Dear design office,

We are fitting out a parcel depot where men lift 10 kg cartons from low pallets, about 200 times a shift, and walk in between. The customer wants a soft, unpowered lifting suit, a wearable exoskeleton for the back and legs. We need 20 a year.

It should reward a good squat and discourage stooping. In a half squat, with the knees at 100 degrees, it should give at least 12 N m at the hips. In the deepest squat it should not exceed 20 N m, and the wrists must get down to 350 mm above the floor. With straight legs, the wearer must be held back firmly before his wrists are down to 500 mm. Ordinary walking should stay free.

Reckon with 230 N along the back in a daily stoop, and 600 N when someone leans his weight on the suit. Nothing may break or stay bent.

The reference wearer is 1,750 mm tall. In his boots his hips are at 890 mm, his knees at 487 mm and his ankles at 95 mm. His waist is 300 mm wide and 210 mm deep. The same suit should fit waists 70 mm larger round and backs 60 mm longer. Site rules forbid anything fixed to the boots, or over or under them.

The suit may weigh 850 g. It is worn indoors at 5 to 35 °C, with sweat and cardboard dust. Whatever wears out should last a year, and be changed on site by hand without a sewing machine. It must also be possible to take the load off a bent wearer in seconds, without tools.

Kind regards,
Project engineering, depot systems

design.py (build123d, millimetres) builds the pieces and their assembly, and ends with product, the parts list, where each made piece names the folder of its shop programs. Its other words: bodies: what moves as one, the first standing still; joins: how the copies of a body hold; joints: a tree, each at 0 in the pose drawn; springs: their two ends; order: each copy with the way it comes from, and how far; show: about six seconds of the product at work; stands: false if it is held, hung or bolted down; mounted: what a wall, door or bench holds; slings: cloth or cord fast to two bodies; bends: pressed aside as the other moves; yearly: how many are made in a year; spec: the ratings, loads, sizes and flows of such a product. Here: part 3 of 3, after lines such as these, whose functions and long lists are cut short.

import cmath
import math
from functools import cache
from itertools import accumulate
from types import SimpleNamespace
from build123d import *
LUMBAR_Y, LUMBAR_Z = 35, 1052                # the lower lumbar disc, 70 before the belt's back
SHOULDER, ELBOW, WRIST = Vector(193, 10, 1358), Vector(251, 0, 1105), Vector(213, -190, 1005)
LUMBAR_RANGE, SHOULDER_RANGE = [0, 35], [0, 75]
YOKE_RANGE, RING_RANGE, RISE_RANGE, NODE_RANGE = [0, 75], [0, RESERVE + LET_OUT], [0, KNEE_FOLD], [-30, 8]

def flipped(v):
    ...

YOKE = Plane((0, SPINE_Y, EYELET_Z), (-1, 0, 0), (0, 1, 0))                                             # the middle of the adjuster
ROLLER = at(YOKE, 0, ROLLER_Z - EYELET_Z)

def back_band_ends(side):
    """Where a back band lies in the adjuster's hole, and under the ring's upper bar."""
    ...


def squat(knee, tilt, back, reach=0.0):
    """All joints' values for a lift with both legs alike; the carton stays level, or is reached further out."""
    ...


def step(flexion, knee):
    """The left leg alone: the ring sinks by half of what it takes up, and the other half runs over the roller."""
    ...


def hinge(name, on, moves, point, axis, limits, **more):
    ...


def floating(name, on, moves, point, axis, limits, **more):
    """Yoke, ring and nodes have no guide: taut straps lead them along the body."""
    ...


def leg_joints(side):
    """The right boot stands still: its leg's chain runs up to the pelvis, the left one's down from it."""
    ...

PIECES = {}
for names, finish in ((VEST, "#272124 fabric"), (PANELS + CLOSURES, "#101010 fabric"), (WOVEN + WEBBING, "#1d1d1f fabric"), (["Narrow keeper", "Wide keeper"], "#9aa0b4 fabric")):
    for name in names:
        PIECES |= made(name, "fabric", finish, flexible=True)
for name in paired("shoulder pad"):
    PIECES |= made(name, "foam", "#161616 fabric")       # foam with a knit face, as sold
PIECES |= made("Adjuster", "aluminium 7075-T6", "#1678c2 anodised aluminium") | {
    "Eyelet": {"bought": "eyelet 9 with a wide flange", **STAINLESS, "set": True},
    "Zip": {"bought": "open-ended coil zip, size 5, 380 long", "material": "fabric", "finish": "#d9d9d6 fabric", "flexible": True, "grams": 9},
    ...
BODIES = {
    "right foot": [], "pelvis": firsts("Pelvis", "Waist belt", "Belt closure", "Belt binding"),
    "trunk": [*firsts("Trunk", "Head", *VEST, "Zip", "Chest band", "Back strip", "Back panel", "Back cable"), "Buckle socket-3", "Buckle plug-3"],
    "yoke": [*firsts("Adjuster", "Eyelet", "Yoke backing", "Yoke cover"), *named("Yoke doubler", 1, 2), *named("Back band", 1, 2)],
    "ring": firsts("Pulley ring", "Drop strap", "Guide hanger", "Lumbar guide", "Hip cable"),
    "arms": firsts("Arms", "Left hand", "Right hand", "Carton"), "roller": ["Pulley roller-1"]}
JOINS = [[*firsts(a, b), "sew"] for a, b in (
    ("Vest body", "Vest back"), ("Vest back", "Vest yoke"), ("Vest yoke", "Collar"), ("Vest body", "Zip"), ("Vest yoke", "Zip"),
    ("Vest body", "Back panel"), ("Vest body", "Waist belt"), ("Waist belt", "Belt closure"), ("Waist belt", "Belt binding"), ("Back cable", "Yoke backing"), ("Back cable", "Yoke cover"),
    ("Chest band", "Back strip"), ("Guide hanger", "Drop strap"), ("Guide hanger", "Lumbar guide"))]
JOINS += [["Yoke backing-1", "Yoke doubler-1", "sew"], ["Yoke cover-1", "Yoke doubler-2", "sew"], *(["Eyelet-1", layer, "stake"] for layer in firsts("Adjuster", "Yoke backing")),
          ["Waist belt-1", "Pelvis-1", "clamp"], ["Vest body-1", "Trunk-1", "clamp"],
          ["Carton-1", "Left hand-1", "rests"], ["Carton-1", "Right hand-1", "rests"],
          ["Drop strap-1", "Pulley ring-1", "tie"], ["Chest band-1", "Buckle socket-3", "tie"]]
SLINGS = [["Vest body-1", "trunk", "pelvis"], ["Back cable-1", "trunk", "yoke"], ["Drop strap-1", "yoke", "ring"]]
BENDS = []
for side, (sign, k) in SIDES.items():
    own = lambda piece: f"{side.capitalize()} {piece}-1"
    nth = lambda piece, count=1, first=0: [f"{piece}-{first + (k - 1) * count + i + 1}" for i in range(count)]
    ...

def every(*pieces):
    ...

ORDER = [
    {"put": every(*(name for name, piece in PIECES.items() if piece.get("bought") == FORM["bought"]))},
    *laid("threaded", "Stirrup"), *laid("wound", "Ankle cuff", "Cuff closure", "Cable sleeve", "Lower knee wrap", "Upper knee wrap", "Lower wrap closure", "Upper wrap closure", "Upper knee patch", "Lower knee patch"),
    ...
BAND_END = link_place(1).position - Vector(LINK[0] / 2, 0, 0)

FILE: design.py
# The work, on a lever of 130 at the hips. In a squat the bent knees free the knee cables, and the spread knees kink the tendons: the nodes give, and the suit is soft.
#   Half squat, hips at 86: the nodes rise 91 and part from 128 to 172, the back bands stretch 97; 107 N in the back cable, 14 N m. Hip band 28 N, each knee cord 45 N.
#   Deep squat, hips at 116: they rise 115 and part to 188, the back bands stretch 133; 135 N, 18 N m. Hip band 36 N, each knee cord 51 N.
#   Fingers on the floor, hips at 135, which is 10 more than the stiff form can: they rise 145 and part to 198; 170 N.
#   There the springs are at their longest: the hip band is stretched by 100%, the back bands by 130%, the knee cords by 90%.
# In a stoop the straight knees hold the nodes down and the kinks are flat, so that the back bands' stroke is soon spent.
#   Hips at 53, back at 30, wrists 550 up: the drop strap is taut; 240 N, 31 N m, and 45 N more for each degree. The wearer has to bend his knees.
#   Over the shoulder a strap sheds two thirds of its pull by friction. The stays then lift the belt with 100 N, which it holds with a grip of 2.3 kPa.
DOWN = [squat(25, 7, 2), squat(50, 14, 4), squat(75, 21, 7, 5), squat(100, 26, 10, 12), squat(125, 28, 22, 14)]
STAND, STOOP = squat(0, 0, 0), [squat(0, 14, 5), squat(0, 53, 30, -8)]
BACK_PULL, FORCED_PULL = 230, 600            # N in the back cable

product = {
    "name": "Passive lifting exosuit (soft wearable exoskeleton)",
    "yearly": 20,
    "pieces": PIECES,
    "bodies": BODIES,
    "joins": JOINS,
    "slings": SLINGS,
    "bends": BENDS,
    "springs": [{"copy": band_, "from": ["left node", list(BAND_END)], "to": ["right node", list(flipped(BAND_END))]} for band_ in every("Hip band")]
    + [{"copy": band_, "from": ["yoke", list(top)], "to": ["ring", list(foot)]} for band_, (top, foot) in zip(every("Back band"), map(back_band_ends, (-1, 1)))],
    "joints": [
        *leg_joints("right"), *leg_joints("left"),
        hinge("lower back", "pelvis", "trunk", (0, LUMBAR_Y, LUMBAR_Z), (1, 0, 0), LUMBAR_RANGE, after={"shoulders": LUMBAR_RANGE[1]}),
        hinge("shoulders", "trunk", "arms", (0, SHOULDER.Y, SHOULDER.Z), (-1, 0, 0), SHOULDER_RANGE),
        floating("ring travel", "pelvis", "ring", ROLLER.origin, (0, 0, -1), RING_RANGE),
        # The yoke doesn't move in use: this is its setting by the back cable's tails, which the buckles' ladders hold.
        floating("yoke travel", "trunk", "yoke", YOKE.origin, (0, 0, -1), YOKE_RANGE, after={"ring travel": YOKE_RANGE[1]}),
        {"name": "ring pulley", "type": "hinge", "on": "ring", "moves": "roller", "at": list(ROLLER.origin), "axis": [1, 0, 0]}],
    "order": ORDER,
    "show": [*({"move": pose, "seconds": 0.4, "steady": True} for pose in (*DOWN, *DOWN[-2::-1], STAND, *STOOP, STOOP[0], STAND)),
             {"move": step(30, 30), "seconds": 0.6}, {"move": step(0, 0), "seconds": 0.6}],
    "stands": False,
    "mounted": ["Sole-2"],
    # The suit is unpowered: it has no supply, drive, board, sensor or lead. Opening both back buckles unloads it.
    "spec": {"grams": 850, "loads": [{"on": "Adjuster-1", "newtons": pull, "way": [0, 0, -1]} for pull in (BACK_PULL, FORCED_PULL)]},
}
